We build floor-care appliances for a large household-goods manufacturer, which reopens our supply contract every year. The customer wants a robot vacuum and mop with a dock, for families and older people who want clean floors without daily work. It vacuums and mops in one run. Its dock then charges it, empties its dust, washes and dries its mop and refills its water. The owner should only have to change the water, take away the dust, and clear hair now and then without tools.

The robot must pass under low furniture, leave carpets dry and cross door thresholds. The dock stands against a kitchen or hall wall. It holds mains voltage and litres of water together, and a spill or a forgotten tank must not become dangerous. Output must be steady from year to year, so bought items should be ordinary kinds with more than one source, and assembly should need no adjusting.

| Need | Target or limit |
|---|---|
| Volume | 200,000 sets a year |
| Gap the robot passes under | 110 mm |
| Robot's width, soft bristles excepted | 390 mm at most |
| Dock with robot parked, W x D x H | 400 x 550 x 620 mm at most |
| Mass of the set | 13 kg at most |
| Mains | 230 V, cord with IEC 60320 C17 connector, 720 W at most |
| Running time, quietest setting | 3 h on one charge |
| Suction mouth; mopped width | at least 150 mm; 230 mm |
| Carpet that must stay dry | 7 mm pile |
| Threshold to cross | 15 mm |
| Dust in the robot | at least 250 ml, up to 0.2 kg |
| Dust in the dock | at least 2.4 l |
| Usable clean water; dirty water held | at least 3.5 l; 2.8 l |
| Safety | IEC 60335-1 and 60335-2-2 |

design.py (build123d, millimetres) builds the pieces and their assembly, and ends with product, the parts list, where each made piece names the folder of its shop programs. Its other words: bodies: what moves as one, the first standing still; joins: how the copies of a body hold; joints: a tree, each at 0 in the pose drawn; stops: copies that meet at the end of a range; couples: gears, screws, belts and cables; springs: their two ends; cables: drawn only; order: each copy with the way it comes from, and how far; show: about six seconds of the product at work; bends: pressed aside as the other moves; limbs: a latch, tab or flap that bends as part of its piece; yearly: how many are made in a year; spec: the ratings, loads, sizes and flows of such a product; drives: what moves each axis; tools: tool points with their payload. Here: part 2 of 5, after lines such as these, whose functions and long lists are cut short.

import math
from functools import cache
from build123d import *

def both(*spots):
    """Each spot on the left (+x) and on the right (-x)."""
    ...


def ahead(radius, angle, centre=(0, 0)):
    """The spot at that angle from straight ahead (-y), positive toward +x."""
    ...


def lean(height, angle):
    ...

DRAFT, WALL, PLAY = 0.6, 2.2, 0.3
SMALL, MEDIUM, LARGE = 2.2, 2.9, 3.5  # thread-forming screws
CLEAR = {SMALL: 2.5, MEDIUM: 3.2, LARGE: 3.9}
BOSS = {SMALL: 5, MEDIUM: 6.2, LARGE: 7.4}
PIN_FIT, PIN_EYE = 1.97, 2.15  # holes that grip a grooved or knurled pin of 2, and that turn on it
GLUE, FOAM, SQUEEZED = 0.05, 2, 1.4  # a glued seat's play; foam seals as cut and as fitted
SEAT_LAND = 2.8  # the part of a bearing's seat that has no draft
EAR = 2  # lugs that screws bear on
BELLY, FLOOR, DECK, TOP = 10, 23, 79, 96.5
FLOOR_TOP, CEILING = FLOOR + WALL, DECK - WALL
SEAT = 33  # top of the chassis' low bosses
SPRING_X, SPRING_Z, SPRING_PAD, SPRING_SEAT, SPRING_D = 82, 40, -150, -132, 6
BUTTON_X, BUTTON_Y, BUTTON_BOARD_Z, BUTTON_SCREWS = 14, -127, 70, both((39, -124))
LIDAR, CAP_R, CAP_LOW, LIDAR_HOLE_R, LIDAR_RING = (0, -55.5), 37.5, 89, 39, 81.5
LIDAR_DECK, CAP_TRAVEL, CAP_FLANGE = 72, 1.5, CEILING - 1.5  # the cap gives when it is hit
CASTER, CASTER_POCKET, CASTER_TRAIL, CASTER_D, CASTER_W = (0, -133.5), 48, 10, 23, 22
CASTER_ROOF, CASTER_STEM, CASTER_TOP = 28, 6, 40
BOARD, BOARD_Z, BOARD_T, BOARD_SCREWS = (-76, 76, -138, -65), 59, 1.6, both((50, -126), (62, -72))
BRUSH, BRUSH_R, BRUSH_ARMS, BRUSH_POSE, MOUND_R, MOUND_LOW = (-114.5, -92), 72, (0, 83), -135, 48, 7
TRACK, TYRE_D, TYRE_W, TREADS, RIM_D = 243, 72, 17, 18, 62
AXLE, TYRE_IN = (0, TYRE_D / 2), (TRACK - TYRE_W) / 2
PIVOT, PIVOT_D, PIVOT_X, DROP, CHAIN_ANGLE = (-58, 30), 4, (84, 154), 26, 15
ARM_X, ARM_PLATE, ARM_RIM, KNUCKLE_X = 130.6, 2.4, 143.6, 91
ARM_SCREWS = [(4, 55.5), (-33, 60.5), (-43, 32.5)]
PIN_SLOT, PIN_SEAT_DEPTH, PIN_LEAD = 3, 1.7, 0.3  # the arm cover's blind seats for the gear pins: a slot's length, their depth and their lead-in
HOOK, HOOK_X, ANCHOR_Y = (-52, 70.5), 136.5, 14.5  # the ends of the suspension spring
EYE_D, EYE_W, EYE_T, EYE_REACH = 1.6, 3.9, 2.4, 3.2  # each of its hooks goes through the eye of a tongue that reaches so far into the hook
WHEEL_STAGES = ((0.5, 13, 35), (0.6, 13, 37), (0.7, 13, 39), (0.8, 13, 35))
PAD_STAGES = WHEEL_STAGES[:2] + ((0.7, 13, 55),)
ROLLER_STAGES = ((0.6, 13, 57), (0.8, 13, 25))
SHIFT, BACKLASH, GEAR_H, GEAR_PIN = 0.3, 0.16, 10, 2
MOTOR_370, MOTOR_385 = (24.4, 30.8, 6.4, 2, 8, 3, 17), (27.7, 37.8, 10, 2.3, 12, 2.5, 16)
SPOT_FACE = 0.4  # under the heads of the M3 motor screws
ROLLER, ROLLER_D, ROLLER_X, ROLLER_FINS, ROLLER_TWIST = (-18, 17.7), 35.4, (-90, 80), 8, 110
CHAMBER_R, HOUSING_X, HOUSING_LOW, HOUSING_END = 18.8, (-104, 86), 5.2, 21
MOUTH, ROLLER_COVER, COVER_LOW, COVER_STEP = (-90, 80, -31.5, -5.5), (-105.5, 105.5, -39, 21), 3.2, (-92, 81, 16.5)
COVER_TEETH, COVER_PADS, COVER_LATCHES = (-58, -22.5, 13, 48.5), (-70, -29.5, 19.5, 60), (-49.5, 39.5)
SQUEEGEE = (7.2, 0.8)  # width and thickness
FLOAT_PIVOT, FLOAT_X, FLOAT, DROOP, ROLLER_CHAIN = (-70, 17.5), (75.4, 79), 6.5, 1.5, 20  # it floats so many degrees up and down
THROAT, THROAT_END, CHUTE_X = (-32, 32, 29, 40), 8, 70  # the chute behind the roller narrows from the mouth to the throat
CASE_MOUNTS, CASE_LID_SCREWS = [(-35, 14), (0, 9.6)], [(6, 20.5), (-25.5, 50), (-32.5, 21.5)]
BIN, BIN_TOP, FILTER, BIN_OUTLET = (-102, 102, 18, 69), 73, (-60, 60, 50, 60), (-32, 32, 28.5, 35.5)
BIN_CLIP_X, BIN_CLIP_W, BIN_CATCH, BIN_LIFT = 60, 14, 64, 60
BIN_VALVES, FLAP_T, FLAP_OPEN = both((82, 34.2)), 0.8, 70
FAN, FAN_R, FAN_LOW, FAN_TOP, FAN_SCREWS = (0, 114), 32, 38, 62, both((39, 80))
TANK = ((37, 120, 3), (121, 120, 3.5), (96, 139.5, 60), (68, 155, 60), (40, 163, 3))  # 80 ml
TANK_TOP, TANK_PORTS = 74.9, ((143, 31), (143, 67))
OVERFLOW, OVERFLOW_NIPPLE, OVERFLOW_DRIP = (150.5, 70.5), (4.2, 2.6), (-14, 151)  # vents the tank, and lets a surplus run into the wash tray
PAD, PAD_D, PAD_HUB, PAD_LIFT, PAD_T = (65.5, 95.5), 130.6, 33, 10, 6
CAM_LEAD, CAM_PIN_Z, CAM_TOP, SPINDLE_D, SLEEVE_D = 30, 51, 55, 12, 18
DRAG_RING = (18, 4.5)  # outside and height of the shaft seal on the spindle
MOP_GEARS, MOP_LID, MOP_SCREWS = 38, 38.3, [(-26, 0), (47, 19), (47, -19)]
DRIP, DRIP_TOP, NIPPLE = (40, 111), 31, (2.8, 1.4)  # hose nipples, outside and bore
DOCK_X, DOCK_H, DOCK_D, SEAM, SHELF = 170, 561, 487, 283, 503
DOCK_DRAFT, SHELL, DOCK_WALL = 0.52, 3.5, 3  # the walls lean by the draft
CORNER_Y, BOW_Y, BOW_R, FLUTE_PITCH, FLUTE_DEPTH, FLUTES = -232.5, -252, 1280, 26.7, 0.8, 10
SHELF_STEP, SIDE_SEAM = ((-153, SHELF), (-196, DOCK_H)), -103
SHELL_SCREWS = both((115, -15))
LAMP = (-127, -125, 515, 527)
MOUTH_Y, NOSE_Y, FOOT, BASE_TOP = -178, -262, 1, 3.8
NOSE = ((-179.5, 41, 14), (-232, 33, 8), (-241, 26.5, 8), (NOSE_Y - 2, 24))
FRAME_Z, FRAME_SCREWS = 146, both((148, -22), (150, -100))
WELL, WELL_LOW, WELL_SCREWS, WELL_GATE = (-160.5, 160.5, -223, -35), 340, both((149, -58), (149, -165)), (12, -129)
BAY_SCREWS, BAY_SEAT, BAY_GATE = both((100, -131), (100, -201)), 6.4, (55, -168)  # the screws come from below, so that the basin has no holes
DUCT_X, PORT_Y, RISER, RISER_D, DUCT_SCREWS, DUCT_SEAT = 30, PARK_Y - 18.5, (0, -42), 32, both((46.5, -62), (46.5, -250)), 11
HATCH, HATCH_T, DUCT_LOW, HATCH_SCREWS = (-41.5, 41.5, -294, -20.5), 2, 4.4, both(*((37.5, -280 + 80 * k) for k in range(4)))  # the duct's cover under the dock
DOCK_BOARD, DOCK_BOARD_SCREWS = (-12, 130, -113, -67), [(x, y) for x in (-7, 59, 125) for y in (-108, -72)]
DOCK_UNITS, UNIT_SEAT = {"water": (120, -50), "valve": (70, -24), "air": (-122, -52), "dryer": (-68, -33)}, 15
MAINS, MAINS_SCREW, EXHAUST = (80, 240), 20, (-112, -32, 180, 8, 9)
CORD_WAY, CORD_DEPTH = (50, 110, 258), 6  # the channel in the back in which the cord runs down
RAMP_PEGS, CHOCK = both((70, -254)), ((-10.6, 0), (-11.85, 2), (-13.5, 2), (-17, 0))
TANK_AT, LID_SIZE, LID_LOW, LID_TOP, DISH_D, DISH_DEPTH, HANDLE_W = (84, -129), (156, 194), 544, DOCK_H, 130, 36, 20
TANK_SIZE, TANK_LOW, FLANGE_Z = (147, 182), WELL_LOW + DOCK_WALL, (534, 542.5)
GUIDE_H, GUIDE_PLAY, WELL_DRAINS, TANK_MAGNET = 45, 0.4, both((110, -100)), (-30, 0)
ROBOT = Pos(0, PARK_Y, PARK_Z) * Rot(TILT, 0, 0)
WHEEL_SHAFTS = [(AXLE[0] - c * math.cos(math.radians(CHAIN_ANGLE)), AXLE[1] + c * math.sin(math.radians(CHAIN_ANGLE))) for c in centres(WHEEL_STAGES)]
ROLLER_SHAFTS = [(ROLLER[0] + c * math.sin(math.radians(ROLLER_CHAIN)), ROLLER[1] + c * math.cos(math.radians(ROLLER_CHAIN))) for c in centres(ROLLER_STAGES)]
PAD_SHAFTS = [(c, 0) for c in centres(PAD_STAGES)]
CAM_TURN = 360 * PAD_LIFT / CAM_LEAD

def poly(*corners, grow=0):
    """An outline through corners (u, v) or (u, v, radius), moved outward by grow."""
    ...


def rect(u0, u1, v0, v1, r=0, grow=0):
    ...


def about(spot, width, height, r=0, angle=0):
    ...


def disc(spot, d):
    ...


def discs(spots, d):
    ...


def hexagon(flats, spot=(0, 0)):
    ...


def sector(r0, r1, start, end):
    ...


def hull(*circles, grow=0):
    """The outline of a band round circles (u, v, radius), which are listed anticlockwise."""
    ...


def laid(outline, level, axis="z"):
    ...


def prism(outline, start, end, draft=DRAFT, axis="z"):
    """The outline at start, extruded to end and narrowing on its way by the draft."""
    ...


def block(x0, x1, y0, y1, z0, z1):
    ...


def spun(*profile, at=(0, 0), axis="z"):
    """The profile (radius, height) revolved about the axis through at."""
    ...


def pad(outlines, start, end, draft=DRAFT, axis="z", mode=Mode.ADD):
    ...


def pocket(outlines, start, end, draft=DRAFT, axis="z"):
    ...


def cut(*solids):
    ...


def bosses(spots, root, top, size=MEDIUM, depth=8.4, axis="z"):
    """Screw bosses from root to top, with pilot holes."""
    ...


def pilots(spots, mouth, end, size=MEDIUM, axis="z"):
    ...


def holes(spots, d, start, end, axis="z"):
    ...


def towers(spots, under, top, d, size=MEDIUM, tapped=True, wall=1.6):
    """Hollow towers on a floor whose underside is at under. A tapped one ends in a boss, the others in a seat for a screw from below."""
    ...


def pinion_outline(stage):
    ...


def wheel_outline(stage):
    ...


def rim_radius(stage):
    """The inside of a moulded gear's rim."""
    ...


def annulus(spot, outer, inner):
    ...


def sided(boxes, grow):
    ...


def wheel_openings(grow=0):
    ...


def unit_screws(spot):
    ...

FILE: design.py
def roller_cover_outline(grow=0):
    (x0, x1, y0, y1), (u0, u1, v) = ROLLER_COVER, COVER_STEP
    return poly((x0, v, 2), (x0, y0 + 7, 3), (x0 + 12, y0, 3), (x1, y0, 2), (x1, v, 2), (u1, v), (u1, y1, 1), (u0, y1, 1), (u0, v), grow=grow)


def cover_openings():
    return [prism(o, 0, FLOOR - 2, 0) for o in wheel_openings() + [roller_cover_outline(2), disc(BRUSH, 27)] + [about((x, -41), 13, 6, 1) for x, in both((40,))]]


# ---- Robot: gears, which the wheel, pad and roller drives share. Teeth lie in two planes, z 0 to 5 and 5 to 10.
LOW_FACE, HIGH_FACE, PINION_H = (0, 4.2), (5, GEAR_H), 4.7


def pinion(stage, shaft):
    with BuildPart() as part:
        pad(pinion_outline(stage), 0, PINION_H, 0)
        add(spun((0, 0), (shaft / 2 + 0.25, 0), (shaft / 2 - 0.035, 0.3), (shaft / 2 - 0.035, PINION_H), (0, PINION_H)), mode=Mode.SUBTRACT)
    return part.part


def compound_gear(driven, driving, face):
    """The wheel of one stage with the pinion of the next."""
    free, joined = face if face == LOW_FACE else face[::-1]
    with BuildPart() as part:
        pad(wheel_outline(driven), *face, 0)
        pad(pinion_outline(driving), joined, GEAR_H - free, 0)
        pocket(annulus((0, 0), 2 * rim_radius(driven), 5.6), free, joined + math.copysign(2, free - joined), 0)
        holes([(0, 0)], GEAR_PIN + 0.12, 0, GEAR_H)
    return part.part


@cache
def make_motor_pinion():
    return pinion(WHEEL_STAGES[0], MOTOR_370[3])


@cache
def make_first_gear():
    return compound_gear(*WHEEL_STAGES[0:2], LOW_FACE)


@cache
def make_second_gear():
    return compound_gear(*WHEEL_STAGES[1:3], HIGH_FACE)


@cache
def make_third_gear():
    return compound_gear(*WHEEL_STAGES[2:4], LOW_FACE)


def flatted(d, flat):
    return (disc((0, 0), d) & rect(-flat, flat, -d, d)).face()


GEAR_X = ARM_X + ARM_PLATE + PLAY  # where the wheel gears' z = 0 lies
WHEEL_BEARING_X, WHEEL_WEB, WHEEL_FLAT = (124.6, 129.6), (1, 3), 2.7


@cache
def make_output_gear():
    """Its shaft runs in a bearing 688 and drives the wheel by two flats."""
    shoulder, end = WHEEL_BEARING_X[1] - GEAR_X, TYRE_IN + WHEEL_WEB[1] + 0.2 - GEAR_X
    with BuildPart() as part:
        pad(wheel_outline(WHEEL_STAGES[3]), *HIGH_FACE, 0)
        pocket(annulus((0, 0), 2 * rim_radius(WHEEL_STAGES[3]), 8.5), GEAR_H, 7, 0)
        add(spun((0, 5), (4.75, 5), (4.65, shoulder), (4.01, shoulder), (4.01, shoulder - 5), (3.93, end + 0.4), (3.6, end), (0, end)))
        pocket(sided([(WHEEL_FLAT, 6, -5, 5)], 0), end, end + 6, -DRAFT)
        pocket(disc((0, 0), 4.2), GEAR_H, shoulder - 2)
        pilots([(0, 0)], end, end + 9)
    return part.part


# ---- Robot: wheel modules
def arm_outline(grow=0):
    return hull((*AXLE, 17.3), (*ARM_SCREWS[0], 3.6), (*ARM_SCREWS[1], 3.6), (*WHEEL_SHAFTS[0], 14), (*PIVOT, 4.6), grow=grow)


def motor_screws(centre, motor, angle):
    """A motor's two screws, square to the line of its gears."""
    way = Vector(motor[6] / 2, 0).rotate(Axis.Z, angle)
    return [(centre[0] + s * way.X, centre[1] + s * way.Y) for s in (1, -1)]


def spring_tab():
    (y, z), half = HOOK, EYE_W / 2
    return poly((y - 0.5, 65.2), (y - 0.5, z - half), (y + EYE_REACH, z - half, 1.8), (y + EYE_REACH, z + half, 1.8), (y - 7, z + half, 3), (y - 7, 65.2))


@cache
def make_left_wheel_arm():
    floor = ARM_X + ARM_PLATE
    y, z = PIVOT
    heel = Vector(9, 0).rotate(Axis.Z, DROP - math.degrees(math.asin((z - FLOOR_TOP) / 9)))
    with BuildPart() as part:
        pad(arm_outline(), ARM_X, ARM_RIM, DRAFT, "x")
        pocket(arm_outline(-1.8), ARM_RIM, floor, DRAFT, "x")
        bosses(ARM_SCREWS, floor, ARM_RIM, SMALL, 9, "x")
        pad(disc(PIVOT, 8), floor, ARM_RIM, DRAFT, "x")
        # knuckle with the flag for the wheel switch, the heel that ends the drop, and the eye for the spring's hook
        pad([disc(PIVOT, 9), poly((y - 5, z + 1), (y - 1, z + 1), (y - 2.6, z + 8.5), (y - 5, z + 8.5))], ARM_X, KNUCKLE_X, 0.55, "x")
        pad(poly((y + 2, z - 1.5), (y + heel.X, z + heel.Y), (y + heel.X, z + heel.Y + 2.6), (y + 2, z + 2.5)), ARM_X, ARM_X - 14, DRAFT, "x")
        pad(spring_tab(), HOOK_X - EYE_T / 2, HOOK_X + EYE_T / 2, 0, "x")
        holes([(HOOK[0] - 0.1, HOOK[1])], EYE_D, HOOK_X - EYE_T / 2, HOOK_X + EYE_T / 2, "x")
        seat, shoulder = WHEEL_BEARING_X
        pad(disc(AXLE, 19.6), ARM_X, seat, DRAFT, "x")
        cut(spun((0, seat), (8.35, seat), (8.1, seat + 0.4), (8.04, shoulder - SEAT_LAND), (8.04, shoulder), (6.5, shoulder), (6.5, floor), (0, floor), at=AXLE, axis="x"))
        r = PIVOT_D / 2 + 0.08
        cut(spun((0, KNUCKLE_X), (r + 0.38, KNUCKLE_X), (r, ARM_X), (r, floor), (r + 0.12, ARM_RIM), (0, ARM_RIM), at=PIVOT, axis="x"))
        screws = motor_screws(WHEEL_SHAFTS[0], MOTOR_370, 90 - CHAIN_ANGLE)
        pocket([disc(WHEEL_SHAFTS[0], MOTOR_370[2] + 0.1), *discs(WHEEL_SHAFTS[1:4], PIN_FIT), *discs(screws, 3.2)], ARM_X, floor, 0, "x")
        holes(screws, 6, floor, floor - SPOT_FACE, "x")
    return part.part


def make_right_wheel_arm():
    return mirror(make_left_wheel_arm(), Plane.YZ)


@cache
def make_left_arm_cover():
    """The third gear's pin locates it; the other two stand in slots along the row, which take up shrinkage and swelling."""
    face, seat = ARM_RIM + ARM_PLATE, GEAR_PIN + 0.04
    with BuildPart() as part:
        pad(arm_outline(-0.15), ARM_RIM, face, 0, "x")
        pad(disc(PIVOT, 8), face, face + 2.3, 0, "x")
        pad(disc(AXLE, 4), ARM_RIM, ARM_RIM - 3, 0, "x")
        pocket([disc(PIVOT, PIVOT_D + 0.16), *discs(ARM_SCREWS, CLEAR[SMALL])], ARM_RIM, face + 2.3, 0, "x")
        with BuildSketch(Plane.YZ.offset(ARM_RIM)):
            with Locations(*WHEEL_SHAFTS[1:3]):
                SlotOverall(PIN_SLOT, seat, rotation=-CHAIN_ANGLE)
            with Locations(WHEEL_SHAFTS[3]):
                Circle(seat / 2)
        extrude(amount=PIN_SEAT_DEPTH, mode=Mode.SUBTRACT)
        chamfer(part.edges(Select.LAST).group_by(Axis.X)[0], PIN_LEAD)
    return part.part


def make_right_arm_cover():
    return mirror(make_left_arm_cover(), Plane.YZ)


def rim():
    return prism(disc((0, 0), RIM_D), 0, TYRE_W)


@cache
def make_wheel():
    """Dished toward the arm, so that it reaches over the bearing boss as a hair labyrinth."""
    web_low, web_high = WHEEL_WEB
    hub_end = WHEEL_BEARING_X[0] - TYRE_IN
    with BuildPart() as part:
        add(rim())
        pocket(disc((0, 0), RIM_D - 4), TYRE_W, web_high)
        pocket(disc((0, 0), RIM_D - 4), 0, web_low, 0)
        pad([about((0, 0), RIM_D - 3, 1.3, 0, a) for a in (0, 60, 120)], web_high, 9)
        add(spun((0, web_high), (6.2, web_high), (6.1, hub_end - 1), (5.1, hub_end), (0, hub_end)))
        pocket(disc((0, 0), 8.12), hub_end, web_high + 6.1, 0)
        pocket(flatted(8.12, WHEEL_FLAT + 0.1), web_high + 6.1, web_high)
        holes([(0, 0)], CLEAR[MEDIUM], 0, web_high)
    return part.part


@cache
def make_tyre():
    """Two rows of tread blocks, half a pitch apart."""
    pitch, r = 360 / TREADS, TYRE_D / 2
    with BuildPart() as part:
        pad(disc((0, 0), TYRE_D - 5), 0, TYRE_W, 0)
        for row in (0, 1):
            pad([Rot(0, 0, pitch * (k + row / 2)) * sector(r - 3, r, -0.29 * pitch, 0.29 * pitch) for k in range(TREADS)], row * TYRE_W / 2, (row + 1) * TYRE_W / 2, 0)
        cut(rim())
    return part.part


def coil(outer, wire, length):
    with BuildPart() as part:
        pad(annulus((0, 0), outer, outer - 2 * wire), 0, length, 0)
    return part.part


SUSPENSION = dict(wire=0.7, outer=6, active_coils=38.25, free_length=39, fitted_length=ANCHOR_Y - HOOK[0], ends="hooks")  # 12 N as fitted; the quarter coil crosses its hooks
BUMPER_SPRING = dict(wire=0.4, outer=SPRING_D, active_coils=9, free_length=26, fitted_length=SPRING_SEAT - SPRING_PAD, ends="closed")  # 1.3 N as fitted
CAP_SPRING = dict(wire=0.3, outer=5, active_coils=5, free_length=14, fitted_length=LIDAR_RING - LIDAR_DECK, ends="closed")  # 0.7 N as fitted


def make_suspension_spring():
    return coil(*(SUSPENSION[k] for k in ("outer", "wire", "fitted_length")))


def make_bumper_spring():
    return coil(*(BUMPER_SPRING[k] for k in ("outer", "wire", "fitted_length")))


def make_cap_spring():
    return coil(*(CAP_SPRING[k] for k in ("outer", "wire", "fitted_length")))


# ---- Robot: caster
FORK_TOP = CASTER_ROOF - 0.8


def caster_slot():
    return prism(rect(-CASTER_W / 2 - 0.8, CASTER_W / 2 + 0.8, CASTER_TRAIL - CASTER_D / 2 - 1, 32, 3), 0, FORK_TOP - WALL)


def make_caster_fork():
    dome = lambda t: spun((0, 5.5 + t), (21.7 - t, 5.5 + t, 12 - t), (22 - t, FORK_TOP), (0, FORK_TOP))
    with BuildPart() as part:
        add(dome(0))
        cut(dome(2) - prism(rect(-CASTER_W / 2 - 2.8, CASTER_W / 2 + 2.8, CASTER_TRAIL - CASTER_D / 2 - 3.6, 32, 4), 0, FORK_TOP + 1))
        pad(disc((0, 0), 8), FORK_TOP, CASTER_ROOF - 0.1, 0)
        pad(disc((0, 0), CASTER_STEM + 0.2), CASTER_ROOF - 0.1, CASTER_TOP + 0.2)
        pilots([(0, 0)], CASTER_TOP + 0.2, FORK_TOP + 0.5)
        cut(caster_slot())
        holes([(CASTER_TRAIL, CASTER_D / 2)], 2.95, -25, 25, "x")
    return part.part

def make_caster_wheel():
    r, half = CASTER_D / 2, CASTER_W / 2
    with BuildPart() as part:
        add(spun((1.7, -half), (r - 2, -half, 1), (r + 0.55, 0, 40), (r - 2, half, 1), (1.7, half), (1.58, 0)))
        for side in (1, -1):
            cut(spun((3.4, side * half), (r - 4, side * half), (r - 4.2, side * 1), (3.6, side * 1)))
    return part.part


# ---- Robot: roller module
CASE_X = HOUSING_X[1]
ROLLER_GEAR_X = CASE_X + ARM_PLATE + PLAY
CASE_RIM = ROLLER_GEAR_X + GEAR_H + PLAY
END_BLOCK_X, LEDGE_TOP, CATCH_Z, CATCH_W = (-101.5, -94.5), HOUSING_LOW + 2, 10.5, 8
CATCHES = [(x, HOUSING_END - 8, -1) for x in COVER_LATCHES] + [(x, ROLLER[0] - CHAMBER_R - 4, 1) for x in (-40, 40)]  # x, the edge that the barb takes, and the way it points


def tunnel(r, low):
    y, z = ROLLER
    return poly((y - r - lean(z - low, DRAFT), low), (y + r + lean(z - low, DRAFT), low), (y + r - lean(r, DRAFT), z + r, r - 0.3), (y - r + lean(r, DRAFT), z + r, r - 0.3))


def throat(start=ROLLER[0], end=THROAT_END, grow=0):
    return prism(rect(*THROAT, 3, grow=grow), end, start, DRAFT * (-1 if grow else 1), "y")


def chute(grow=0):
    """The way up behind the roller, or with grow its outside."""
    (x0, x1, z0, z1), low = THROAT, HOUSING_LOW - 1 + bool(grow)
    section = poly((-CHUTE_X - grow, low), (CHUTE_X + grow, low), (CHUTE_X + grow - 0.1, 10 + grow), (x1 + grow - 3, z0 + grow + 1), (x0 - grow + 3, z0 + grow + 1), (-CHUTE_X - grow + 0.1, 10 + grow))
    if grow:
        return prism(section, THROAT_END, ROLLER[0], -DRAFT, "y") & block(-90, 90, -30, 30, HOUSING_LOW, z1)
    return prism(section, THROAT_END, ROLLER[0], 0, "y") & prism(rect(-90, 90, -30, THROAT_END - 2), low, z1)


def bearing_notch():
    y, z = ROLLER
    return prism(poly((y - 12.9, 0), (y + 12.9, 0), (y + 12.5, z + 12.6, 12.3), (y - 12.5, z + 12.6, 12.3)), ROLLER_X[1] - 2, CASE_X + 1, 0, "x")


@cache
def make_roller_housing():
    y, z = ROLLER
    start, end = ROLLER_X[0] - 1, ROLLER_X[1] + 1
    with BuildPart() as part:
        pad(tunnel(CHAMBER_R + 2, HOUSING_LOW), start - 2.4, CASE_X, 0, "x")
        pocket(rect(start - 12, start - 2.4, -60, 30), HOUSING_LOW, 45, -DRAFT)
        pad(rect(HOUSING_X[0], start, y - 10.2, y + 10.2, 2), HOUSING_LOW, z + 10.2)
        pad(rect(start - 2.4, CASE_X, y - CHAMBER_R - 4, HOUSING_END - 1), HOUSING_LOW, LEDGE_TOP, 0)
        pocket(sided([(*FLOAT_X, y - CHAMBER_R - 5, y - CHAMBER_R - 2.5)], 0.3), HOUSING_LOW, LEDGE_TOP, 0)
        pad([rect(x - CATCH_W / 2 - 0.5, x + CATCH_W / 2 + 0.5, *sorted((edge, edge + way * 2.5))) for x, edge, way in CATCHES], LEDGE_TOP, CATCH_Z)
        pocket([rect(COVER_STEP[1], CASE_X, COVER_STEP[2], HOUSING_END), rect(start - 3, COVER_STEP[0], COVER_STEP[2], HOUSING_END)], HOUSING_LOW, LEDGE_TOP, 0)
        add([throat(grow=2), chute(2)])
        arms = sided([(*FLOAT_X, FLOAT_PIVOT[0] - 4, y - CHAMBER_R - 1)], 0)
        pad(arms, FLOAT_PIVOT[1] - 2.7, FLOAT_PIVOT[1] + 2.5)
        for side in (1, -1):
            pad(disc(FLOAT_PIVOT, 4.9), side * (FLOAT_X[1] - 1), side * (FLOAT_X[1] + 4), DRAFT, "x")
        cut(prism(tunnel(CHAMBER_R, HOUSING_LOW - 1), start - 1, end + 1, 0, "x") & prism(rect(start - 0.2, end + 0.2, -60, 30), 0, 45))
        pocket(rect(END_BLOCK_X[0] - PLAY, start + 2, y - 8.2, y + 8.2), HOUSING_LOW, z + 8.1)
        cut(throat(y + 1), chute(), bearing_notch())
        pocket([rect(x - 10.5, x + 10.5, edge, HOUSING_END) for x, edge, _ in CATCHES[:2]], HOUSING_LOW, LEDGE_TOP, 0)
        pilots(CASE_MOUNTS, CASE_X, CASE_X - 5.2, SMALL, "x")
    return part.part


def gear_case_outline(grow=0):
    a, b, c = CASE_LID_SCREWS
    return hull((*ROLLER, 12.4), (*a, 3.6), (*ROLLER_SHAFTS[0], 13), (*b, 3.7), (*c, 3.7), grow=grow)


def make_roller_gear_case():
    floor = CASE_X + ARM_PLATE
    with BuildPart() as part:
        pad(gear_case_outline(), CASE_X, CASE_RIM, DRAFT, "x")
        pad([hull((*spot, 3.3), (*ROLLER, 8)) for spot in CASE_MOUNTS], CASE_X, CASE_X + EAR, 0, "x")
        pocket(gear_case_outline(-1.5), CASE_RIM, floor, DRAFT, "x")
        bosses(CASE_LID_SCREWS, floor, CASE_RIM, SMALL, 8.5, "x")
        pad(disc(ROLLER, 24.4), CASE_X, floor - 6.2, DRAFT, "x")
        cut(spun((0, floor), (10.8, floor), (10.58, floor - 0.4), (10.52, floor - 5 + SEAT_LAND), (10.52, floor - 5), (9, floor - 5), (9, floor - 7), (0, floor - 7), at=ROLLER, axis="x"))
        screws = discs(motor_screws(ROLLER_SHAFTS[0], MOTOR_385, -ROLLER_CHAIN), 2.8) + discs(CASE_MOUNTS, CLEAR[SMALL])
        pocket([disc(ROLLER_SHAFTS[0], MOTOR_385[2] + 0.1), disc(ROLLER_SHAFTS[1], PIN_FIT), *screws], CASE_X, floor, 0, "x")
    return part.part


def make_roller_gear_lid():
    with BuildPart() as part:
        pad(gear_case_outline(-0.15), CASE_RIM, CASE_RIM + ARM_PLATE, 0, "x")
        pocket([disc(ROLLER_SHAFTS[1], GEAR_PIN + 0.04), *discs(CASE_LID_SCREWS, CLEAR[SMALL])], CASE_RIM, CASE_RIM + ARM_PLATE, 0, "x")
    return part.part


def make_roller_pinion():
    return pinion(ROLLER_STAGES[0], MOTOR_385[3])


def make_roller_gear():
    return compound_gear(*ROLLER_STAGES, HIGH_FACE)


def make_roller_drive_gear():
    """Its shaft runs in a bearing 6801 and ends in the hexagon that turns the roller. This is tapered, so that the roller tilts out."""
    end = ROLLER_X[1] + PLAY - ROLLER_GEAR_X
    with BuildPart() as part:
        pad(wheel_outline(ROLLER_STAGES[1]), *LOW_FACE, 0)
        add(spun((0, 0), (7, 0), (7, -PLAY), (6.01, -PLAY), (6.01, -PLAY - 5), (5.9, end), (0, end)))
        pad(hexagon(10), end, end - 8, 5)
        pocket(disc((0, 0), 7), LOW_FACE[1], end - 6)
    return part.part


CORE_D, CORE_BORE, ROLLER_HALF = 16, 10.3, (ROLLER_X[1] - ROLLER_X[0]) / 2


def roller_blank():
    return prism(disc((0, 0), CORE_D), -ROLLER_HALF, ROLLER_HALF, 0)


@cache
def make_roller_core():
    with BuildPart() as part:
        add(roller_blank())
        pocket(hexagon(CORE_BORE), ROLLER_HALF, ROLLER_HALF - 9)
        pocket(disc((0, 0), CORE_BORE - 0.3), ROLLER_HALF - 9, 1, 0.52)
        pocket(disc((0, 0), CORE_BORE), -ROLLER_HALF, -1, 0.52)
    return part.part


@cache
def make_roller_rubber():
    root, tip, pitch = 10.4, ROLLER_D / 2, 360 / ROLLER_FINS
    at = lambda r, a: Vector(r, 0).rotate(Axis.Z, a)
    edges = []
    for a in (k * pitch for k in range(ROLLER_FINS)):
        edges += [*Wire.make_polygon([at(root, a - 5), at(tip, a - 2), at(tip, a + 2), at(root, a + 5)], close=False).edges(),
                  Edge.make_three_point_arc(at(root, a + 5), at(root, a + pitch / 2), at(root, a + pitch - 5))]
    with BuildPart() as part:
        add(Solid.extrude_linear_with_rotation(laid(Face(Wire(edges)), -ROLLER_HALF), (0, 0, -ROLLER_HALF), (0, 0, 2 * ROLLER_HALF), ROLLER_TWIST))
        cut(roller_blank())
    return part.part


def make_roller_plug():
    """z = 0 lies on the core's end; the journal takes a bearing 685."""
    shoulder = END_BLOCK_X[1] - ROLLER_X[0]
    with BuildPart() as part:
        r = CORE_BORE / 2
        add(spun((0, shoulder - 5), (2.2, shoulder - 5), (2.51, shoulder - 4.6), (2.51, shoulder), (3.3, shoulder), (3.4, -2), (7, -2), (7, 0), (r + 0.02, 0), (r - 0.07, 9.5), (r - 0.5, 10), (0, 10)))
        pocket(disc((0, 0), 6.4), 10, -0.5)
        pocket(disc((0, 0), 2), -0.5, shoulder - 3)
    return part.part


def make_roller_end_block():
    """z = 0 is its face toward the roller, x points up."""
    depth = END_BLOCK_X[0] - END_BLOCK_X[1]
    outline = lambda grow=0: rect(HOUSING_LOW - ROLLER[1], 8, -7.85, 7.85, 1.5, grow=grow)
    with BuildPart() as part:
        pad(outline(), 0, depth)
        cut(spun((0, 0), (5.8, 0), (5.48, -0.4), (5.48, -5), (4.4, -5), (4.4, -5.6), (0, -5.6)))
        pocket(rect(-10.7, -7.4, -6, 6, 1), 0, depth + 1.6)
    return part.part


@cache
def make_roller_cover():
    with BuildPart() as part:
        pad([roller_cover_outline()] + [rect(x - 6, x + 6, edge - 1.5, edge + 3) for x, edge, _ in CATCHES[2:]], COVER_LOW, HOUSING_LOW, 0)
        pocket(rect(*MOUTH, 0.5, grow=0.4), COVER_LOW, HOUSING_LOW, 0)
        pocket(poly((MOUTH[3], HOUSING_LOW - 2), (MOUTH[3] + 2, HOUSING_LOW), (MOUTH[3], HOUSING_LOW)), MOUTH[0] + 0.6, MOUTH[1] - 0.6, 0, "x")  # the squeegee's seat
        pad([rect(x - 3.5, x + 3.5, MOUTH[2] - 4.5, MOUTH[2] + 1.3, 1) for x in COVER_TEETH], COVER_LOW + 1.2, COVER_LOW - 0.6, 0)
        pad([about((x, 5.5), 8, 5, 1.2) for x in COVER_PADS], COVER_LOW, COVER_LOW - 0.6, 0)
        pad([about((x - math.copysign(13.5, x), 10.5 + 2 * k), 5, 1) for x in COVER_LATCHES for k in range(5)], COVER_LOW, COVER_LOW - 0.4, 0)  # thumb ribs beside the latches
        pad([rect(x0, x1, ROLLER_COVER[2] + 8, COVER_STEP[2] - 2) for x0, x1 in ((ROLLER_COVER[0], ROLLER_COVER[0] + 1.3), (ROLLER_COVER[1] - 1.3, ROLLER_COVER[1]))], HOUSING_LOW, BELLY + 1)
        # four snap arms; the windows under their barbs are the finger holes of the two latches
        for x, edge, way in CATCHES:
            barb = poly((edge - way * 1.5, HOUSING_LOW), (edge - way * 0.2, HOUSING_LOW), (edge - way * 0.2, CATCH_Z + 0.05), (edge + way * 0.65, CATCH_Z + 0.05),
                        (edge + way * 0.65, CATCH_Z + 0.6), (edge - way * 0.4, CATCH_Z + 2.6), (edge - way * 1.2, CATCH_Z + 2.6))
            add(prism(barb, x - CATCH_W / 2, x + CATCH_W / 2, 0, "x") & prism(rect(x - CATCH_W / 2, x + CATCH_W / 2, edge - 3, edge + 3), HOUSING_LOW, CATCH_Z + 3))
        cut(*catch_windows())
        pocket([rect(x - 10, x + 10, edge + 1.5, edge + 6.5, 0.5) for x, edge, _ in CATCHES[:2]], COVER_LOW, HOUSING_LOW, 0)
    return part.part


def catch_windows():
    window = lambda x, half, y0, y1: prism(rect(x - half, x + half, y0, y1), CATCH_Z + 0.05, 0, -DRAFT)
    return [window(x, 10.2 if way < 0 else 4.2, *sorted((edge - way * 0.2, edge + way * (4 if way < 0 else 1.2)))) for x, edge, way in CATCHES]


SQUEEGEE_FACE = (-ROLLER_HALF + 0.8, ROLLER_HALF - 0.8, -SQUEEGEE[0], 0, 0.5)


def make_squeegee():
    """It slopes from the back of the mouth to the floor, and leads up what the roller throws. Its section is."""
    with BuildPart() as part:
        pad(rect(*SQUEEGEE_FACE), 0, SQUEEGEE[1], 0)
    return part.part


BELLOWS_END, BELLOWS_WALL, BELLOWS_FOLD = BIN[2] + 0.9, 0.6, 3.8  # the bin presses it back by 0.5


def bellows_sleeve(wall):
    """The inside of the bellows, or so far outside it."""
    start, end = THROAT_END + 2.8 - wall, THROAT_END + 5.8 + wall
    stations = [(THROAT_END, 0), (start, 0), (start + 0.4, BELLOWS_FOLD), (end - 0.4, BELLOWS_FOLD), (end, 0), (BELLOWS_END, 0)]
    return Solid.make_loft([laid(rect(*THROAT, 3, grow=grow + wall), y, "y").outer_wire() for y, grow in stations], ruled=True)


def make_bellows():
    """One deep, thin fold between the floating throat and the bin."""
    with BuildPart() as part:
        add(bellows_sleeve(BELLOWS_WALL))
        pad(rect(*THROAT, 3, grow=2.2), THROAT_END, THROAT_END + 1, 0, "y")
        pad(rect(THROAT[0] - 5.8, THROAT[1] + 5.8, FLOOR_TOP, THROAT[3] + 4), BELLOWS_END - 3, BELLOWS_END, 0, "y")
        cut(bellows_sleeve(0))
    return part.part


# ---- Robot: side brush
BRUSH_LOW, BRUSH_KEY, TUFT_Z, TUFT_TIP = 2.2, (4, 9), 3.6, 0.7
ARM_CURVE = ((3, 8), (13, 14), (29, 12))


def brush_key(play=0):
    """The shaft's square end, or the socket round it. Beads in the socket's corners snap into the groove."""
    (low, high), r, waist = BRUSH_KEY, 3.6 + play, 2.7 + play
    ring = spun((0, low), (waist, low), (r, low + 0.6), (r, low + 1.4), (waist, low + 1.8), (waist, low + 2.2), (r, low + 2.6), (r, high), (0, high))
    return prism(about((0, 0), 5 + 2 * play, 5 + 2 * play), low, high, 0) & ring


def make_side_brush():
    start, middle, end = (Vector(*p) for p in ARM_CURVE)
    line = Edge.make_three_point_arc(start, middle, end)
    edge = lambda side: [line.position_at(t) + line.tangent_at(t).rotate(Axis.Z, 90) * side * (1.6 + 0.7 * t) for t in (0, 0.5, 1)]
    left, right = edge(1), edge(-1)
    arm = Face(Wire([Edge.make_three_point_arc(*left), Edge.make_line(left[2], right[2]), Edge.make_three_point_arc(*right[::-1]), Edge.make_line(right[0], left[0])]))
    with BuildPart() as part:
        add(spun((0, BRUSH_LOW), (9, BRUSH_LOW, 2), (11.5, TUFT_Z + 1.4), (11.4, BRUSH_KEY[1]), (0, BRUSH_KEY[1])))
        pad([Rot(0, 0, a) * arm for a in BRUSH_ARMS], BRUSH_LOW, TUFT_Z + 1.4, 0)
        pocket(annulus((0, 0), 19, 11), BRUSH_KEY[1], TUFT_Z + 1.9)
        cut(brush_key(0.05))
        cut(*(Rot(0, 0, a) * make_bristles() for a in BRUSH_ARMS))
    return part.part


@cache
def make_bristles():
    root, tip = Vector(*ARM_CURVE[2]), Vector(BRUSH_R - 0.5, 0)
    way = (tip - root).normalized()
    section = lambda spot, z, width, height: (Plane((spot.X, spot.Y, z), x_dir=(-way.Y, way.X, 0), z_dir=way).location * about((0, 0), width, height)).outer_wire()
    with BuildPart() as part:
        add(Solid.make_loft([section(root - way * 4, TUFT_Z, 2, 1.2), section(root + way, TUFT_Z, 2.4, 1.2), section(tip, TUFT_TIP, 9, 2 * TUFT_TIP)], ruled=True))
    return part.part


MOP_FLOOR, SLEEVE_GEAR, SPINDLE_LOW, CAP_SHOULDER = FLOOR_TOP + ARM_PLATE, (MOP_GEARS - LOW_FACE[1], MOP_GEARS), 21.5, CAM_TOP + 2.6
JOURNAL_END = FLOOR_TOP + DRAG_RING[1] + 0.2


def mop_outline(grow=0):
    return hull((0, 0, 22.2), (*PAD_SHAFTS[0], 14), grow=grow)


@cache
def make_mop_base():
    with BuildPart() as part:
        pad(mop_outline(), MOP_LID, FLOOR_TOP)
        pocket(mop_outline(-1.8), MOP_LID, MOP_FLOOR)
        pad(disc((0, 0), 22), MOP_FLOOR, SLEEVE_GEAR[0] - 0.1)
        r, top = DRAG_RING[0] / 2, FLOOR_TOP + DRAG_RING[1]
        pocket(disc((0, 0), 17.4), SLEEVE_GEAR[0], top)
        cut(spun((0, FLOOR_TOP), (r + 0.3, FLOOR_TOP), (r, FLOOR_TOP + 0.5), (r - 0.05, top), (0, top)))
        holes(PAD_SHAFTS[1:3], GEAR_PIN - 0.05, FLOOR_TOP, MOP_FLOOR)
    return part.part


@cache
def make_mop_case():
    top = MOP_LID + ARM_PLATE
    with BuildPart() as part:
        pad([mop_outline()] + [hull((*spot, 3.8), (spot[0] * 0.9, spot[1] / 2, 5)) for spot in MOP_SCREWS], MOP_LID, top, 0)
        add(spun((0, top), (12.2, top), (12, CAP_SHOULDER + 1), (10.2, CAP_SHOULDER + 2), (10.1, CAP_SHOULDER + 7), (0, CAP_SHOULDER + 7)))
        cut(spun((0, MOP_LID), (10, MOP_LID), (9.8, CAP_SHOULDER - 0.4), (8.35, CAP_SHOULDER), (8.1, CAP_SHOULDER + 0.4), (8.04, CAP_SHOULDER + 5 - SEAT_LAND), (8.04, CAP_SHOULDER + 5), (6.5, CAP_SHOULDER + 5), (6.5, CAP_SHOULDER + 5.5), (0, CAP_SHOULDER + 5.5)))
        screws = discs(motor_screws(PAD_SHAFTS[0], MOTOR_370, 90), 3.2) + discs(MOP_SCREWS, CLEAR[MEDIUM])
        pocket([disc(PAD_SHAFTS[0], MOTOR_370[2] + 0.1), *discs(PAD_SHAFTS[1:3], GEAR_PIN + 0.04), *screws], MOP_LID, top, 0)
        holes(motor_screws(PAD_SHAFTS[0], MOTOR_370, 90), 6, MOP_LID, MOP_LID + SPOT_FACE)
    return part.part


CAM_SLOT, CAM_PIN_ANGLE, CAM_POST = 1.4, 8.3, 21  # half the slot's height, the pin's half width and the posts' width in degrees


def cam_teeth(way):
    """The two ramps below (-1) or above (+1) the cross pin, each with the post that ends the pin's travel."""
    low, rate = MOP_GEARS, 360 / CAM_LEAD
    face = (low - CAM_PIN_Z - way * CAM_SLOT) * rate
    helix = Solid.extrude_linear_with_rotation(laid(sector(4, 11, *sorted((face, face - way * 163))), low), (0, 0, low), (0, 0, CAM_TOP - low), (CAM_TOP - low) * rate)
    start, end = -CAM_TURN - CAM_PIN_ANGLE, CAM_PIN_ANGLE
    post = (end, end + CAM_POST) if way < 0 else (start - CAM_POST, start)
    root, tip = (low, CAM_TOP)[::-way]
    tooth = (prism(sector(5, 10, min(start, post[0] + 5), max(end, post[1] - 5)), root, tip) & helix) + prism(sector(5, 10, *post), root, tip)
    return [tooth, Rot(0, 0, 180) * tooth]


def cam_tube(root, tip):
    bore, r = SPINDLE_D / 2 + 0.15, SLEEVE_D / 2
    return spun((bore, root), (r, root), (r - 0.17, tip), (bore + 0.17, tip))


@cache
def make_left_pad_sleeve():
    low, high = SLEEVE_GEAR
    with BuildPart() as part:
        pad(wheel_outline(PAD_STAGES[2]), low, high, 0)
        pocket(annulus((0, 0), 2 * rim_radius(PAD_STAGES[2]), SLEEVE_D + 0.6), high, low + 2, 0)
        pad(disc((0, 0), 17.2), low, JOURNAL_END)
        pocket(disc((0, 0), SPINDLE_D + 0.3), high, FLOOR_TOP, -DRAFT)
        add([tooth & cam_tube(high, CAM_TOP) for tooth in cam_teeth(-1)])
    return part.part


def make_right_pad_sleeve():
    return mirror(make_left_pad_sleeve(), Plane.XZ)


@cache
def make_left_cam_cap():
    with BuildPart() as part:
        add(spun((0, CAM_TOP), (SLEEVE_D / 2, CAM_TOP), (SLEEVE_D / 2, CAM_TOP + 2), (5, CAM_TOP + 2), (5, CAP_SHOULDER), (4.01, CAP_SHOULDER), (4.01, CAP_SHOULDER + 4.6), (3.7, CAP_SHOULDER + 5), (0, CAP_SHOULDER + 5)))
        add([tooth & cam_tube(CAM_TOP, MOP_GEARS + 0.2) for tooth in cam_teeth(1)])
        pocket(disc((0, 0), 4), CAP_SHOULDER + 5, CAM_TOP + 2)
    return part.part


def make_right_cam_cap():
    return mirror(make_left_cam_cap(), Plane.XZ)


STEM_TOP = 30
MAGNET_Z = STEM_TOP + 2.45


def spindle_cores():
    """The hexagon socket, and the core from above with the magnet's seat. The pad's pull draws the magnet onto the lip between them."""
    lip = MAGNET_Z - 0.7
    socket = prism(hexagon(7.3), SPINDLE_LOW - 30, SPINDLE_LOW, 0) + prism(hexagon(7.3), SPINDLE_LOW, lip) + prism(disc((0, 0), 5.2), lip, MAGNET_Z, 0)
    return socket, prism(disc((0, 0), 7.8), CAM_TOP + 30, MAGNET_Z + 3) + prism(disc((0, 0), 5.95), MAGNET_Z + 3, MAGNET_Z, 0)


@cache
def make_pad_spindle():
    top = CAM_TOP - 0.5
    with BuildPart() as part:
        pad(disc((0, 0), SPINDLE_D), SPINDLE_LOW, top, 0)
        chamfer(part.edges().filter_by(GeomType.CIRCLE), 0.4)
        cut(*spindle_cores())
        holes([(0, CAM_PIN_Z)], GEAR_PIN - 0.05, -SPINDLE_D, SPINDLE_D, "x")
    return part.part


@cache
def make_pad_disc():
    under, r = PAD_LIFT + PAD_T, PAD_D / 2 - 2.5
    with BuildPart() as part:
        add(spun((0, PAD_LIFT + 1), (PAD_HUB / 2, PAD_LIFT + 1, 1), (PAD_HUB / 2 + 0.1, under), (r, under), (r - 0.1, under + 4), (r - 1.6, under + 4), (r - 1.7, under + 1.6),
                 (PAD_HUB / 2 - 1.6, under + 1.6), (PAD_HUB / 2 - 1.7, PAD_LIFT + 2.6), (0, PAD_LIFT + 2.6)))
        ribbed = spun((0, PAD_LIFT + 2), (PAD_HUB / 2 - 1, PAD_LIFT + 2), (PAD_HUB / 2 - 1, under + 1), (r - 1, under + 1), (r - 1, under + 3.6), (5.6, under + 3.6), (5.5, SPINDLE_LOW), (0, SPINDLE_LOW))
        add([prism(about((0, 0), PAD_D, 1.4, 0, a), PAD_LIFT, STEM_TOP) & ribbed for a in (0, 60, 120)])
        pad(hexagon(7.2), PAD_LIFT + 2, STEM_TOP)
        pilots([(0, 0)], STEM_TOP, PAD_LIFT + 4)
        # water reaches the cloth through windows under the drip hole, and what is flung out through holes at the rim
        pocket([sector(26, 34, a + 5, a + 55) for a in range(0, 360, 60)] + [disc(ahead(r - 5, a), 4) for a in range(0, 360, 60)], under, under + 1.6, 0)
        pocket(annulus((0, 0), 5, 2), PAD_LIFT + 1, PAD_LIFT + 1.3, 0)
    return part.part


@cache
def make_mop_cloth():
    """Microfibre pile on a loop backing. Lowered, it is squeezed by 2, which presses it on the floor. It reaches past the backing, so that the two pads' piles meet."""
    tip, base, tufts, scallops = PAD_LIFT - 2, PAD_LIFT + 3, 380, 64
    r0, r1 = PAD_HUB / 2 + 3, PAD_D / 2 - 1
    at = lambda r, k: Vector(r, 0).rotate(Axis.Z, 360 * k / scallops)
    edge = Wire([Edge.make_three_point_arc(at(PAD_D / 2 - 2.5, k - 0.5), at(PAD_D / 2, k), at(PAD_D / 2 - 2.5, k + 0.5)) for k in range(scallops)])
    spots = [ahead(math.sqrt(r0 ** 2 + (r1 ** 2 - r0 ** 2) * k / (tufts - 1)), 137.508 * k) for k in range(tufts)]
    with BuildPart() as part:
        pad(Face(edge, [Wire.make_circle(PAD_HUB / 2 + 0.3)]), base, PAD_LIFT + PAD_T, 0)
        pad([poly(*(ahead(2, a, spot) for a in range(0, 360, 72))) for spot in spots], base, tip, 0)  # tufts
    return part.part


# ---- Robot: bin, air ducts and water tank
BIN_WALL, BIN_RIM = 1.8, BIN_TOP - SQUEEZED
BIN_SEAL_HOLE = (BIN[0] + 3, BIN[1] - 3, BIN[2] + 3, FILTER[2] - 2.5, 7)
BIN_CLIPS = [(x, y, way) for x, in both((BIN_CLIP_X,)) for y, way in ((BIN[2], -1), (BIN[3], 1))]  # x, the bin's wall there, and the way out of it


def bin_windows():
    return prism(rect(*THROAT, 3), BIN[2] + 4, -20, 0, "y"), prism(rect(*BIN_OUTLET, 2), BIN[3] - 4, 110, 0, "y")


def make_dust_bin():
    x0, x1, y0, y1 = FILTER
    floor = FLOOR_TOP + BIN_WALL
    with BuildPart() as part:
        pad(rect(*BIN, 10), BIN_RIM, FLOOR_TOP)
        pocket(rect(*BIN, 10, grow=-BIN_WALL), BIN_RIM, floor)
        pad(sided([(x1 + 0.1, x1 + 2.5, y0 - 2.5, BIN[3] - 1), (x1 - 3, x1 + 1.5, y0 - 2.5, y0 - 0.1), (x1 - 3, x1 + 1.5, y1 + 0.1, y1 + 2.5)], 0), floor, BIN_RIM, 0.52)
        for x, y, way in BIN_CLIPS:
            pad(poly((y - way, BIN_CATCH), (y + way * 0.9, BIN_CATCH), (y + way * 0.9, BIN_CATCH + 0.6), (y - way, BIN_CATCH + 5)), x - 3.8, x + 3.8, 0, "x")
        cut(*bin_windows())
    return part.part


def clip_eye(x, y, way):
    return prism(rect(x - 4, x + 4, BIN_CATCH, BIN_TOP - 0.5), y, y + way * 50, 0, "y")


def make_bin_top():
    """Four eyes snap over the bin's lugs and keep the seal squeezed."""
    with BuildPart() as part:
        pad([rect(*BIN, 10)] + [about((x, y), BIN_CLIP_W, 2.9) for x, y, _ in BIN_CLIPS], BIN_TOP, BIN_TOP + BIN_WALL, 0)
        add(prism(rect(*BIN_SEAL_HOLE, grow=-0.3), BIN_TOP, BIN_TOP - 6) - prism(rect(*BIN_SEAL_HOLE, grow=-1.9), BIN_TOP, BIN_TOP - 6, -DRAFT))
        pad([about((x, y + way * 0.8), BIN_CLIP_W, 1.3) for x, y, way in BIN_CLIPS], BIN_TOP, BIN_CATCH - 2.5)
        cut(*(clip_eye(*clip) for clip in BIN_CLIPS))
        grips = both((24, 34.2))
        pad([about(spot, 26, 20, 8) for spot in grips], BIN_TOP, BIN_TOP - 9, 5)
        pocket([about(spot, 22.7, 16.7, 6.4) for spot in grips], BIN_TOP + BIN_WALL, BIN_TOP - 7.2, 5)
        # under the dock's stronger suction a valve at each end lets in a jet that sweeps the bin toward its throat
        pocket([Pos(*spot) * sector(3.6, 8.6, a + 9, a + 81) for spot in BIN_VALVES for a in range(0, 360, 90)] + discs(BIN_VALVES, 4), BIN_TOP, BIN_TOP + BIN_WALL, 0)
    return part.part


FLAP_ROOT = THROAT[3] + 1
FLAP = ((THROAT[0] + 0.3, THROAT[2] + 0.3, 2.8), (THROAT[1] - 0.3, THROAT[2] + 0.3, 2.8), (THROAT[1] - 0.3, THROAT[3] - 2.2), (THROAT[1] - 3, THROAT[3] - 0.2), (THROAT[1] - 3, FLAP_ROOT + 6, 1),
        (THROAT[0] + 3, FLAP_ROOT + 6, 1), (THROAT[0] + 3, THROAT[3] - 0.2), (THROAT[0] + 0.3, THROAT[3] - 2.2))


def make_dirt_flap():
    """It hangs in the bin's inlet and keeps the dirt in. The robot's suction bends it inward, the dock's outward."""
    with BuildPart() as part:
        pad(poly(*FLAP), 0, FLAP_T, 0)
    return part.part


def make_bin_seal():
    """It lies on the bin's rim and on the filter."""
    with BuildPart() as part:
        pad(Face(rect(*BIN, 10).outer_wire(), [rect(*BIN_SEAL_HOLE).outer_wire()]), 0, FOAM, 0)
    return part.part


DUCT_FRONT, OUTLET_SEAL = BIN[3] + 0.9, 3.2


def fan_duct_outline(grow=0):
    return poly((-32, DUCT_FRONT - 8), (32, DUCT_FRONT - 8), (32, DUCT_FRONT + 6), (21, FAN[1] + 25, 20), (-21, FAN[1] + 25, 20), (-32, DUCT_FRONT + 6), grow=grow)


def make_fan_duct():
    with BuildPart() as part:
        pad(fan_duct_outline(2), FLOOR_TOP, FAN_LOW)
        pocket(fan_duct_outline(), FLOOR_TOP, FAN_LOW - 2)
        pocket(rect(-50, 50, 50, DUCT_FRONT), FLOOR_TOP, FAN_LOW, -DRAFT)
        holes([FAN], 32.2, FAN_LOW - 2, FAN_LOW)
    return part.part


def make_outlet_seal():
    with BuildPart() as part:
        pad(Face(rect(*BIN_OUTLET, 2, grow=OUTLET_SEAL).outer_wire(), [rect(*BIN_OUTLET, 2).outer_wire()]), 0, FOAM, 0)
    return part.part


def make_fan_clamp():
    top = FAN_TOP + 2
    with BuildPart() as part:
        pad([disc(FAN, 48)] + [hull((*spot, 5.2), (*FAN, 9)) for spot in FAN_SCREWS], FAN_TOP, top, 0)
        pad(discs(FAN_SCREWS, 10), FAN_TOP, SEAT)
        pocket(discs(FAN_SCREWS, 7), top, SEAT + EAR)
        holes(FAN_SCREWS, CLEAR[MEDIUM], SEAT, SEAT + EAR)
        pocket([disc(FAN, 36.6), about((FAN[0], FAN[1] + 19), 4.2, 4.6)], FAN_TOP, top, 0)
    return part.part


TANK_WALL_X, NIPPLE_END = 39.5, 33


def nipple_bores():
    bores = [*discs(TANK_PORTS, NIPPLE[1] - 0.1), disc(OVERFLOW, OVERFLOW_NIPPLE[1] - 0.1)]
    return [prism(bore, TANK_WALL_X + 2.5, NIPPLE_END - 1, -DRAFT, "x") for bore in bores]


def make_water_tank():
    with BuildPart() as part:
        pad(poly(*TANK), TANK_TOP, FLOOR_TOP, 0.52)
        pocket(poly(*TANK, grow=-1.4), TANK_TOP, FLOOR_TOP + 1.4, 0.52)
        pad([*discs(TANK_PORTS, NIPPLE[0] + 0.1), disc(OVERFLOW, OVERFLOW_NIPPLE[0] + 0.2)], TANK_WALL_X, NIPPLE_END, DRAFT, "x")
        cut(*nipple_bores())
    return part.part


def make_water_tank_top():
    with BuildPart() as part:
        pad(poly(*TANK), TANK_TOP, TANK_TOP + 1.5, 0)
        pad(Face(poly(*TANK, grow=-1.5).outer_wire(), [poly(*TANK, grow=-2.6).outer_wire()]), TANK_TOP, TANK_TOP - 1.5, 0)
    return part.part


# ---- Circuit boards, bare.
BUTTON_BOARD = (-44, 44, -135, -116)
# The main board's sockets: the edge that each looks out of, and where along it
SOCKETS = {
    "left wheel": ("+x", -72), "left switch": ("+x", -82.5), "left pad": ("+x", -90.5), "pump": ("+x", -98.5), "charge": ("+x", -107.5), "blower": ("+x", -119.5),
    "left side cliff": ("+x", -131.5), "right wheel": ("-x", -72), "side brush": ("-x", -106), "battery": ("-x", -120),
    "right switch": ("+y", -50), "speaker": ("+y", -36), "right pad": ("+y", -27), "receiver": ("+y", -17), "lidar": ("+y", -4), "cap": ("+y", 6), "front sensor": ("+y", 38.5), "roller": ("+y", 50),
    "right side cliff": ("-y", -68), "wall sensor": ("-y", -58), "right barrier": ("-y", -48.8), "right front cliff": ("-y", -39.7), "carpet": ("-y", -30),
    "buttons": ("-y", 31.5), "left front cliff": ("-y", 42), "left barrier": ("-y", 51.2),
}
RADIO = (22.5, -77.5)
BUTTON_SOCKET = (26, BUTTON_BOARD[2])  # under the board, looking ahead
DOCK_SOCKETS = {"beacon": (8, -72), "tray": (24, -72), "supply": (43, -73.5), "air": (71, -72), "dryer": (83, -72), "valve": (97, -72), "water": (111, -72),
                "cover": (5, -107), "tank": (18, -107), "clean": (31, -107), "contacts": (47, -107), "lamp": (71, -107), "level": (111, -107)}

def socket_mouth(name, out=0):
    """Where a plug enters the main board, or so far before it."""
    edge, along = SOCKETS[name]
    level = BOARD[{"-x": 0, "+x": 1, "-y": 2, "+y": 3}[edge]] + float(edge[0] + "1") * out
    return (level, along) if edge[1] == "x" else (along, level)


def bare_board(outline, screws, d):
    with BuildPart() as part:
        pad(rect(*outline), 0, BOARD_T, 0)
        holes(screws, d, 0, BOARD_T)
    return part.part


def make_main_board():
    return bare_board(BOARD, BOARD_SCREWS, 3.2)


def make_button_board():
    return bare_board(BUTTON_BOARD, BUTTON_SCREWS, 2.7)


def make_dock_board():
    return bare_board(DOCK_BOARD, DOCK_BOARD_SCREWS, 3.2)


# ---- Dock: shell
def under_ramp(drop=0):
    """All that lies below the plane on which the robot stands, lowered by drop."""
    return ROBOT * block(-250, 250, -300, 300, -100, -drop)


def tower_outline(inset=0):
    """The dock's section at the seam."""
    return poly((DOCK_X, 0, 8), (-DOCK_X, 0, 8), (-DOCK_X, CORNER_Y, 14), (0, BOW_Y, BOW_R), (DOCK_X, CORNER_Y, 14), grow=-inset)


def body_outline(inset=0, front=NOSE_Y):
    return poly((DOCK_X - inset, -inset, 8 - inset), (-DOCK_X + inset, -inset, 8 - inset), (-DOCK_X + inset, front), (DOCK_X - inset, front))


def shelf_cutter():
    """What is taken off the fluted shell's top, behind its raised front."""
    (y0, z0), (y1, z1) = SHELF_STEP
    return prism(poly((60, z0), (y0, z0, 12), (y1, z1, 12), (-300, z1), (-300, z1 + 60), (60, z1 + 60)), -230, 230, 0, "x")


def side_seams(low, high, top_in):
    """The fine upright groove in each side; it leans with the wall, which is furthest out at the dock's level seam."""
    slant, foot = lean(high - low, DOCK_DRAFT), DOCK_X - (0 if top_in else lean(high - low, DOCK_DRAFT))
    groove = lambda s: laid(poly((s * (foot - 0.4), SIDE_SEAM), (s * (foot + 0.4), SIDE_SEAM - 1), (s * (foot + 0.4), SIDE_SEAM + 1)), low)
    return [Solid.extrude(groove(s), (s * slant * (-1 if top_in else 1), 0, high - low)) for s in (1, -1)]


def shelf_outline():
    return body_outline(lean(SHELF - SEAM, DOCK_DRAFT) + SHELL + 0.2, SHELF_STEP[0][0] + 7)


def shell_lugs(grow=0):
    """The lugs by which the shell is screwed on the tank well."""
    return [rect(x - 7, x + 7, y - 6, -4, 2, grow=grow) for x, y in SHELL_SCREWS]


def lamp_slot():
    return prism(rect(*LAMP, 0.9), -229, -290, 0, "y")


@cache
def make_fluted_shell():
    apex = BOW_Y + BOW_R * (1 / math.cos(math.atan2(CORNER_Y - BOW_Y, DOCK_X)) - 1)
    flute_r = FLUTE_PITCH ** 2 / 8 / FLUTE_DEPTH
    step = math.degrees(FLUTE_PITCH / BOW_R)
    with BuildPart() as part:
        pad(tower_outline(), SEAM, DOCK_H + 5, DOCK_DRAFT)
        pocket([disc(ahead(BOW_R + flute_r * 1.1 - FLUTE_DEPTH, (k - (FLUTES - 1) / 2) * step, (0, apex + BOW_R)), 2.2 * flute_r - 0.02) for k in range(FLUTES)], SEAM, DOCK_H + 5, -DOCK_DRAFT)
        pocket(tower_outline(SHELL), SEAM, DOCK_H + 5, DOCK_DRAFT)
        pocket(body_outline(SHELL / 2, MOUTH_Y + 6), SEAM, SEAM + 3, 0)  # lap joint
        pad(shell_lugs(), SHELF - DOCK_WALL, SHELF, 0)
        holes(SHELL_SCREWS, CLEAR[LARGE], SHELF - DOCK_WALL, SHELF)
        cut(shelf_cutter(), lamp_slot(), *side_seams(SEAM, SHELF + 1, True))
    return part.part


def mouth_cutter():
    """What is taken off the dock body's front."""
    return prism(poly((MOUTH_Y + 9, SEAM + 30), (MOUTH_Y + 9, SEAM - 1), (MOUTH_Y + 1, SEAM - 1, 7), *NOSE, (-340, NOSE[-1][1]), (-340, SEAM + 30)), -230, 230, 0, "x")


def back_openings():
    """The mains inlet's cut-out (IEC 60320 C18) and the exhaust slots."""
    x0, x1, z, pitch, count = EXHAUST
    outlines = [about(MAINS, 27.5, 20, 2)] + discs([(MAINS[0] + x, MAINS[1]) for x, in both((MAINS_SCREW,))], 3.2)
    slots = [rect(x0, x1, z + k * pitch, z + k * pitch + 3.5, 1.5) for k in range(count)]
    return [prism(o, -5 - CORD_DEPTH, 60, 0, "y") for o in outlines] + [prism(o, -5, 60, 0, "y") for o in slots]


def cord_way(wall=0):
    """The channel in the back, or its outside, which leans as the back does.."""
    x0, x1, top = CORD_WAY
    flare, back = lean(top + wall, DOCK_DRAFT), lambda z: -lean(SEAM - 1 - z, DOCK_DRAFT)
    section = poly((back(0) - CORD_DEPTH - wall, 0), (back(0) + (-1 if wall else 5), 0), (back(top + wall) + (-1 if wall else 5), top + wall), (back(top + wall) - CORD_DEPTH - wall, top + wall))
    return prism(section, 0, 150, 0, "x") & prism(poly((x0 - wall - flare, 0), (x1 + wall + flare, 0), (x1 + wall, top + wall), (x0 - wall, top + wall)), -20, 20, 0, "y")


def dock_unit_screws():
    return [screw for spot in DOCK_UNITS.values() for screw in unit_screws(spot)]


@cache
def make_dock_body():
    shoulder = SEAM - 1
    with BuildPart() as part:
        pad(body_outline(0, NOSE_Y - lean(SEAM, DOCK_DRAFT)), shoulder, FOOT, DOCK_DRAFT)
        pad(body_outline(SHELL / 2 + 0.15), shoulder, SEAM + 3, 0)
        pocket(body_outline(SHELL, NOSE_Y - 20), SEAM + 3, BASE_TOP, DOCK_DRAFT)
        cut(mouth_cutter(), *side_seams(FOOT, shoulder, False))
        # inside
        add(cord_way(SHELL) & block(0, DOCK_X, -20, 0, FOOT + 1, SEAM))
        cut(cord_way())
        pocket(rect(*HATCH, 4, grow=PLAY), FOOT, BASE_TOP, 0)
        towers(FRAME_SCREWS, FOOT, FRAME_Z, 12, LARGE, wall=2.2)
        towers(BAY_SCREWS, FOOT, BAY_SEAT, 11.6, LARGE, tapped=False, wall=2)
        bosses(dock_unit_screws(), BASE_TOP, UNIT_SEAT, depth=11)
        bosses(DUCT_SCREWS, BASE_TOP, DUCT_SEAT)
        pad(discs(RAMP_PEGS, 8), BASE_TOP, 15)
        pocket(discs(RAMP_PEGS, 4), 15, BASE_TOP)
        pad([rect(s * 44, s * 160, y, y + 1.6) for s in (1, -1) for y in (-232, -160, -86)], BASE_TOP, 12)
        cut(*back_openings())
    return part.part


@cache
def make_tank_well():
    x0, x1, y0, y1 = WELL
    ribs = [about((x + s * TANK_AT[0], y), 1.8, 8) for s in (1, -1) for x in (-25, 25) for y in (y0 + 3, y1 - 3)]
    ribs += [about((x, TANK_AT[1] + y), width, 1.8) for y in (-50, 50) for x, width in ((x0 + 3, 8), (0, 28), (x1 - 3, 8))]
    with BuildPart() as part:
        pad(shelf_outline(), SHELF - DOCK_WALL, SHELF, 0)
        pad(rect(*WELL, 12, grow=DOCK_WALL), SHELF, WELL_LOW, DOCK_DRAFT)
        pocket(rect(*WELL, 12), SHELF, TANK_LOW, DOCK_DRAFT)
        # ribs with a lead-in centre each tank over its couplings
        guides = [tank_place(s) * tank_guide() for s in (1, -1)]
        add([prism(rib, TANK_LOW, TANK_LOW + GUIDE_H) - guides for rib in ribs])
        # sunk seats for the shell's lugs
        pad([(lug & shelf_outline()).face() for lug in shell_lugs(2.5)], SHELF - DOCK_WALL, SHELF - 2 * DOCK_WALL, 0)
        pocket(shell_lugs(PLAY), SHELF, SHELF - DOCK_WALL, 0)
        pad(discs(SHELL_SCREWS, BOSS[LARGE] + 0.3), SHELF - 2 * DOCK_WALL, SHELF - 16)
        pilots(SHELL_SCREWS, SHELF - DOCK_WALL, SHELF - 14, LARGE)
        pad(discs(WELL_SCREWS + [WELL_GATE], 13), WELL_LOW, WELL_LOW - 4, 1)
        pocket(discs(WELL_SCREWS + [WELL_GATE], 8.5), TANK_LOW, WELL_LOW - 4 + EAR, 1)
        holes(WELL_SCREWS, CLEAR[LARGE], WELL_LOW - 4, WELL_LOW)
        pocket(discs(tank_ports(), 16) + discs(WELL_DRAINS, 4), WELL_LOW, TANK_LOW, 0)
        holes(tank_ports(), 19.4, TANK_LOW, TANK_LOW - 1.2)
    return part.part


def tank_guide():
    """The room that the well's ribs leave a tank: close at the foot, and flaring above it."""
    foot, knee = GUIDE_PLAY - lean(FLANGE_Z[1] - TANK_LOW, DOCK_DRAFT), TANK_LOW + 20
    stations = ((TANK_LOW, foot), (knee, foot + lean(20, DOCK_DRAFT)), (TANK_LOW + GUIDE_H, foot + 11.5))
    return Solid.make_loft([laid(tank_shape(grow), z).outer_wire() for z, grow in stations], ruled=True)


def tank_place(side):
    return Pos(side * TANK_AT[0], TANK_AT[1], 0) * Rot(0, 0, 90 - 90 * side)
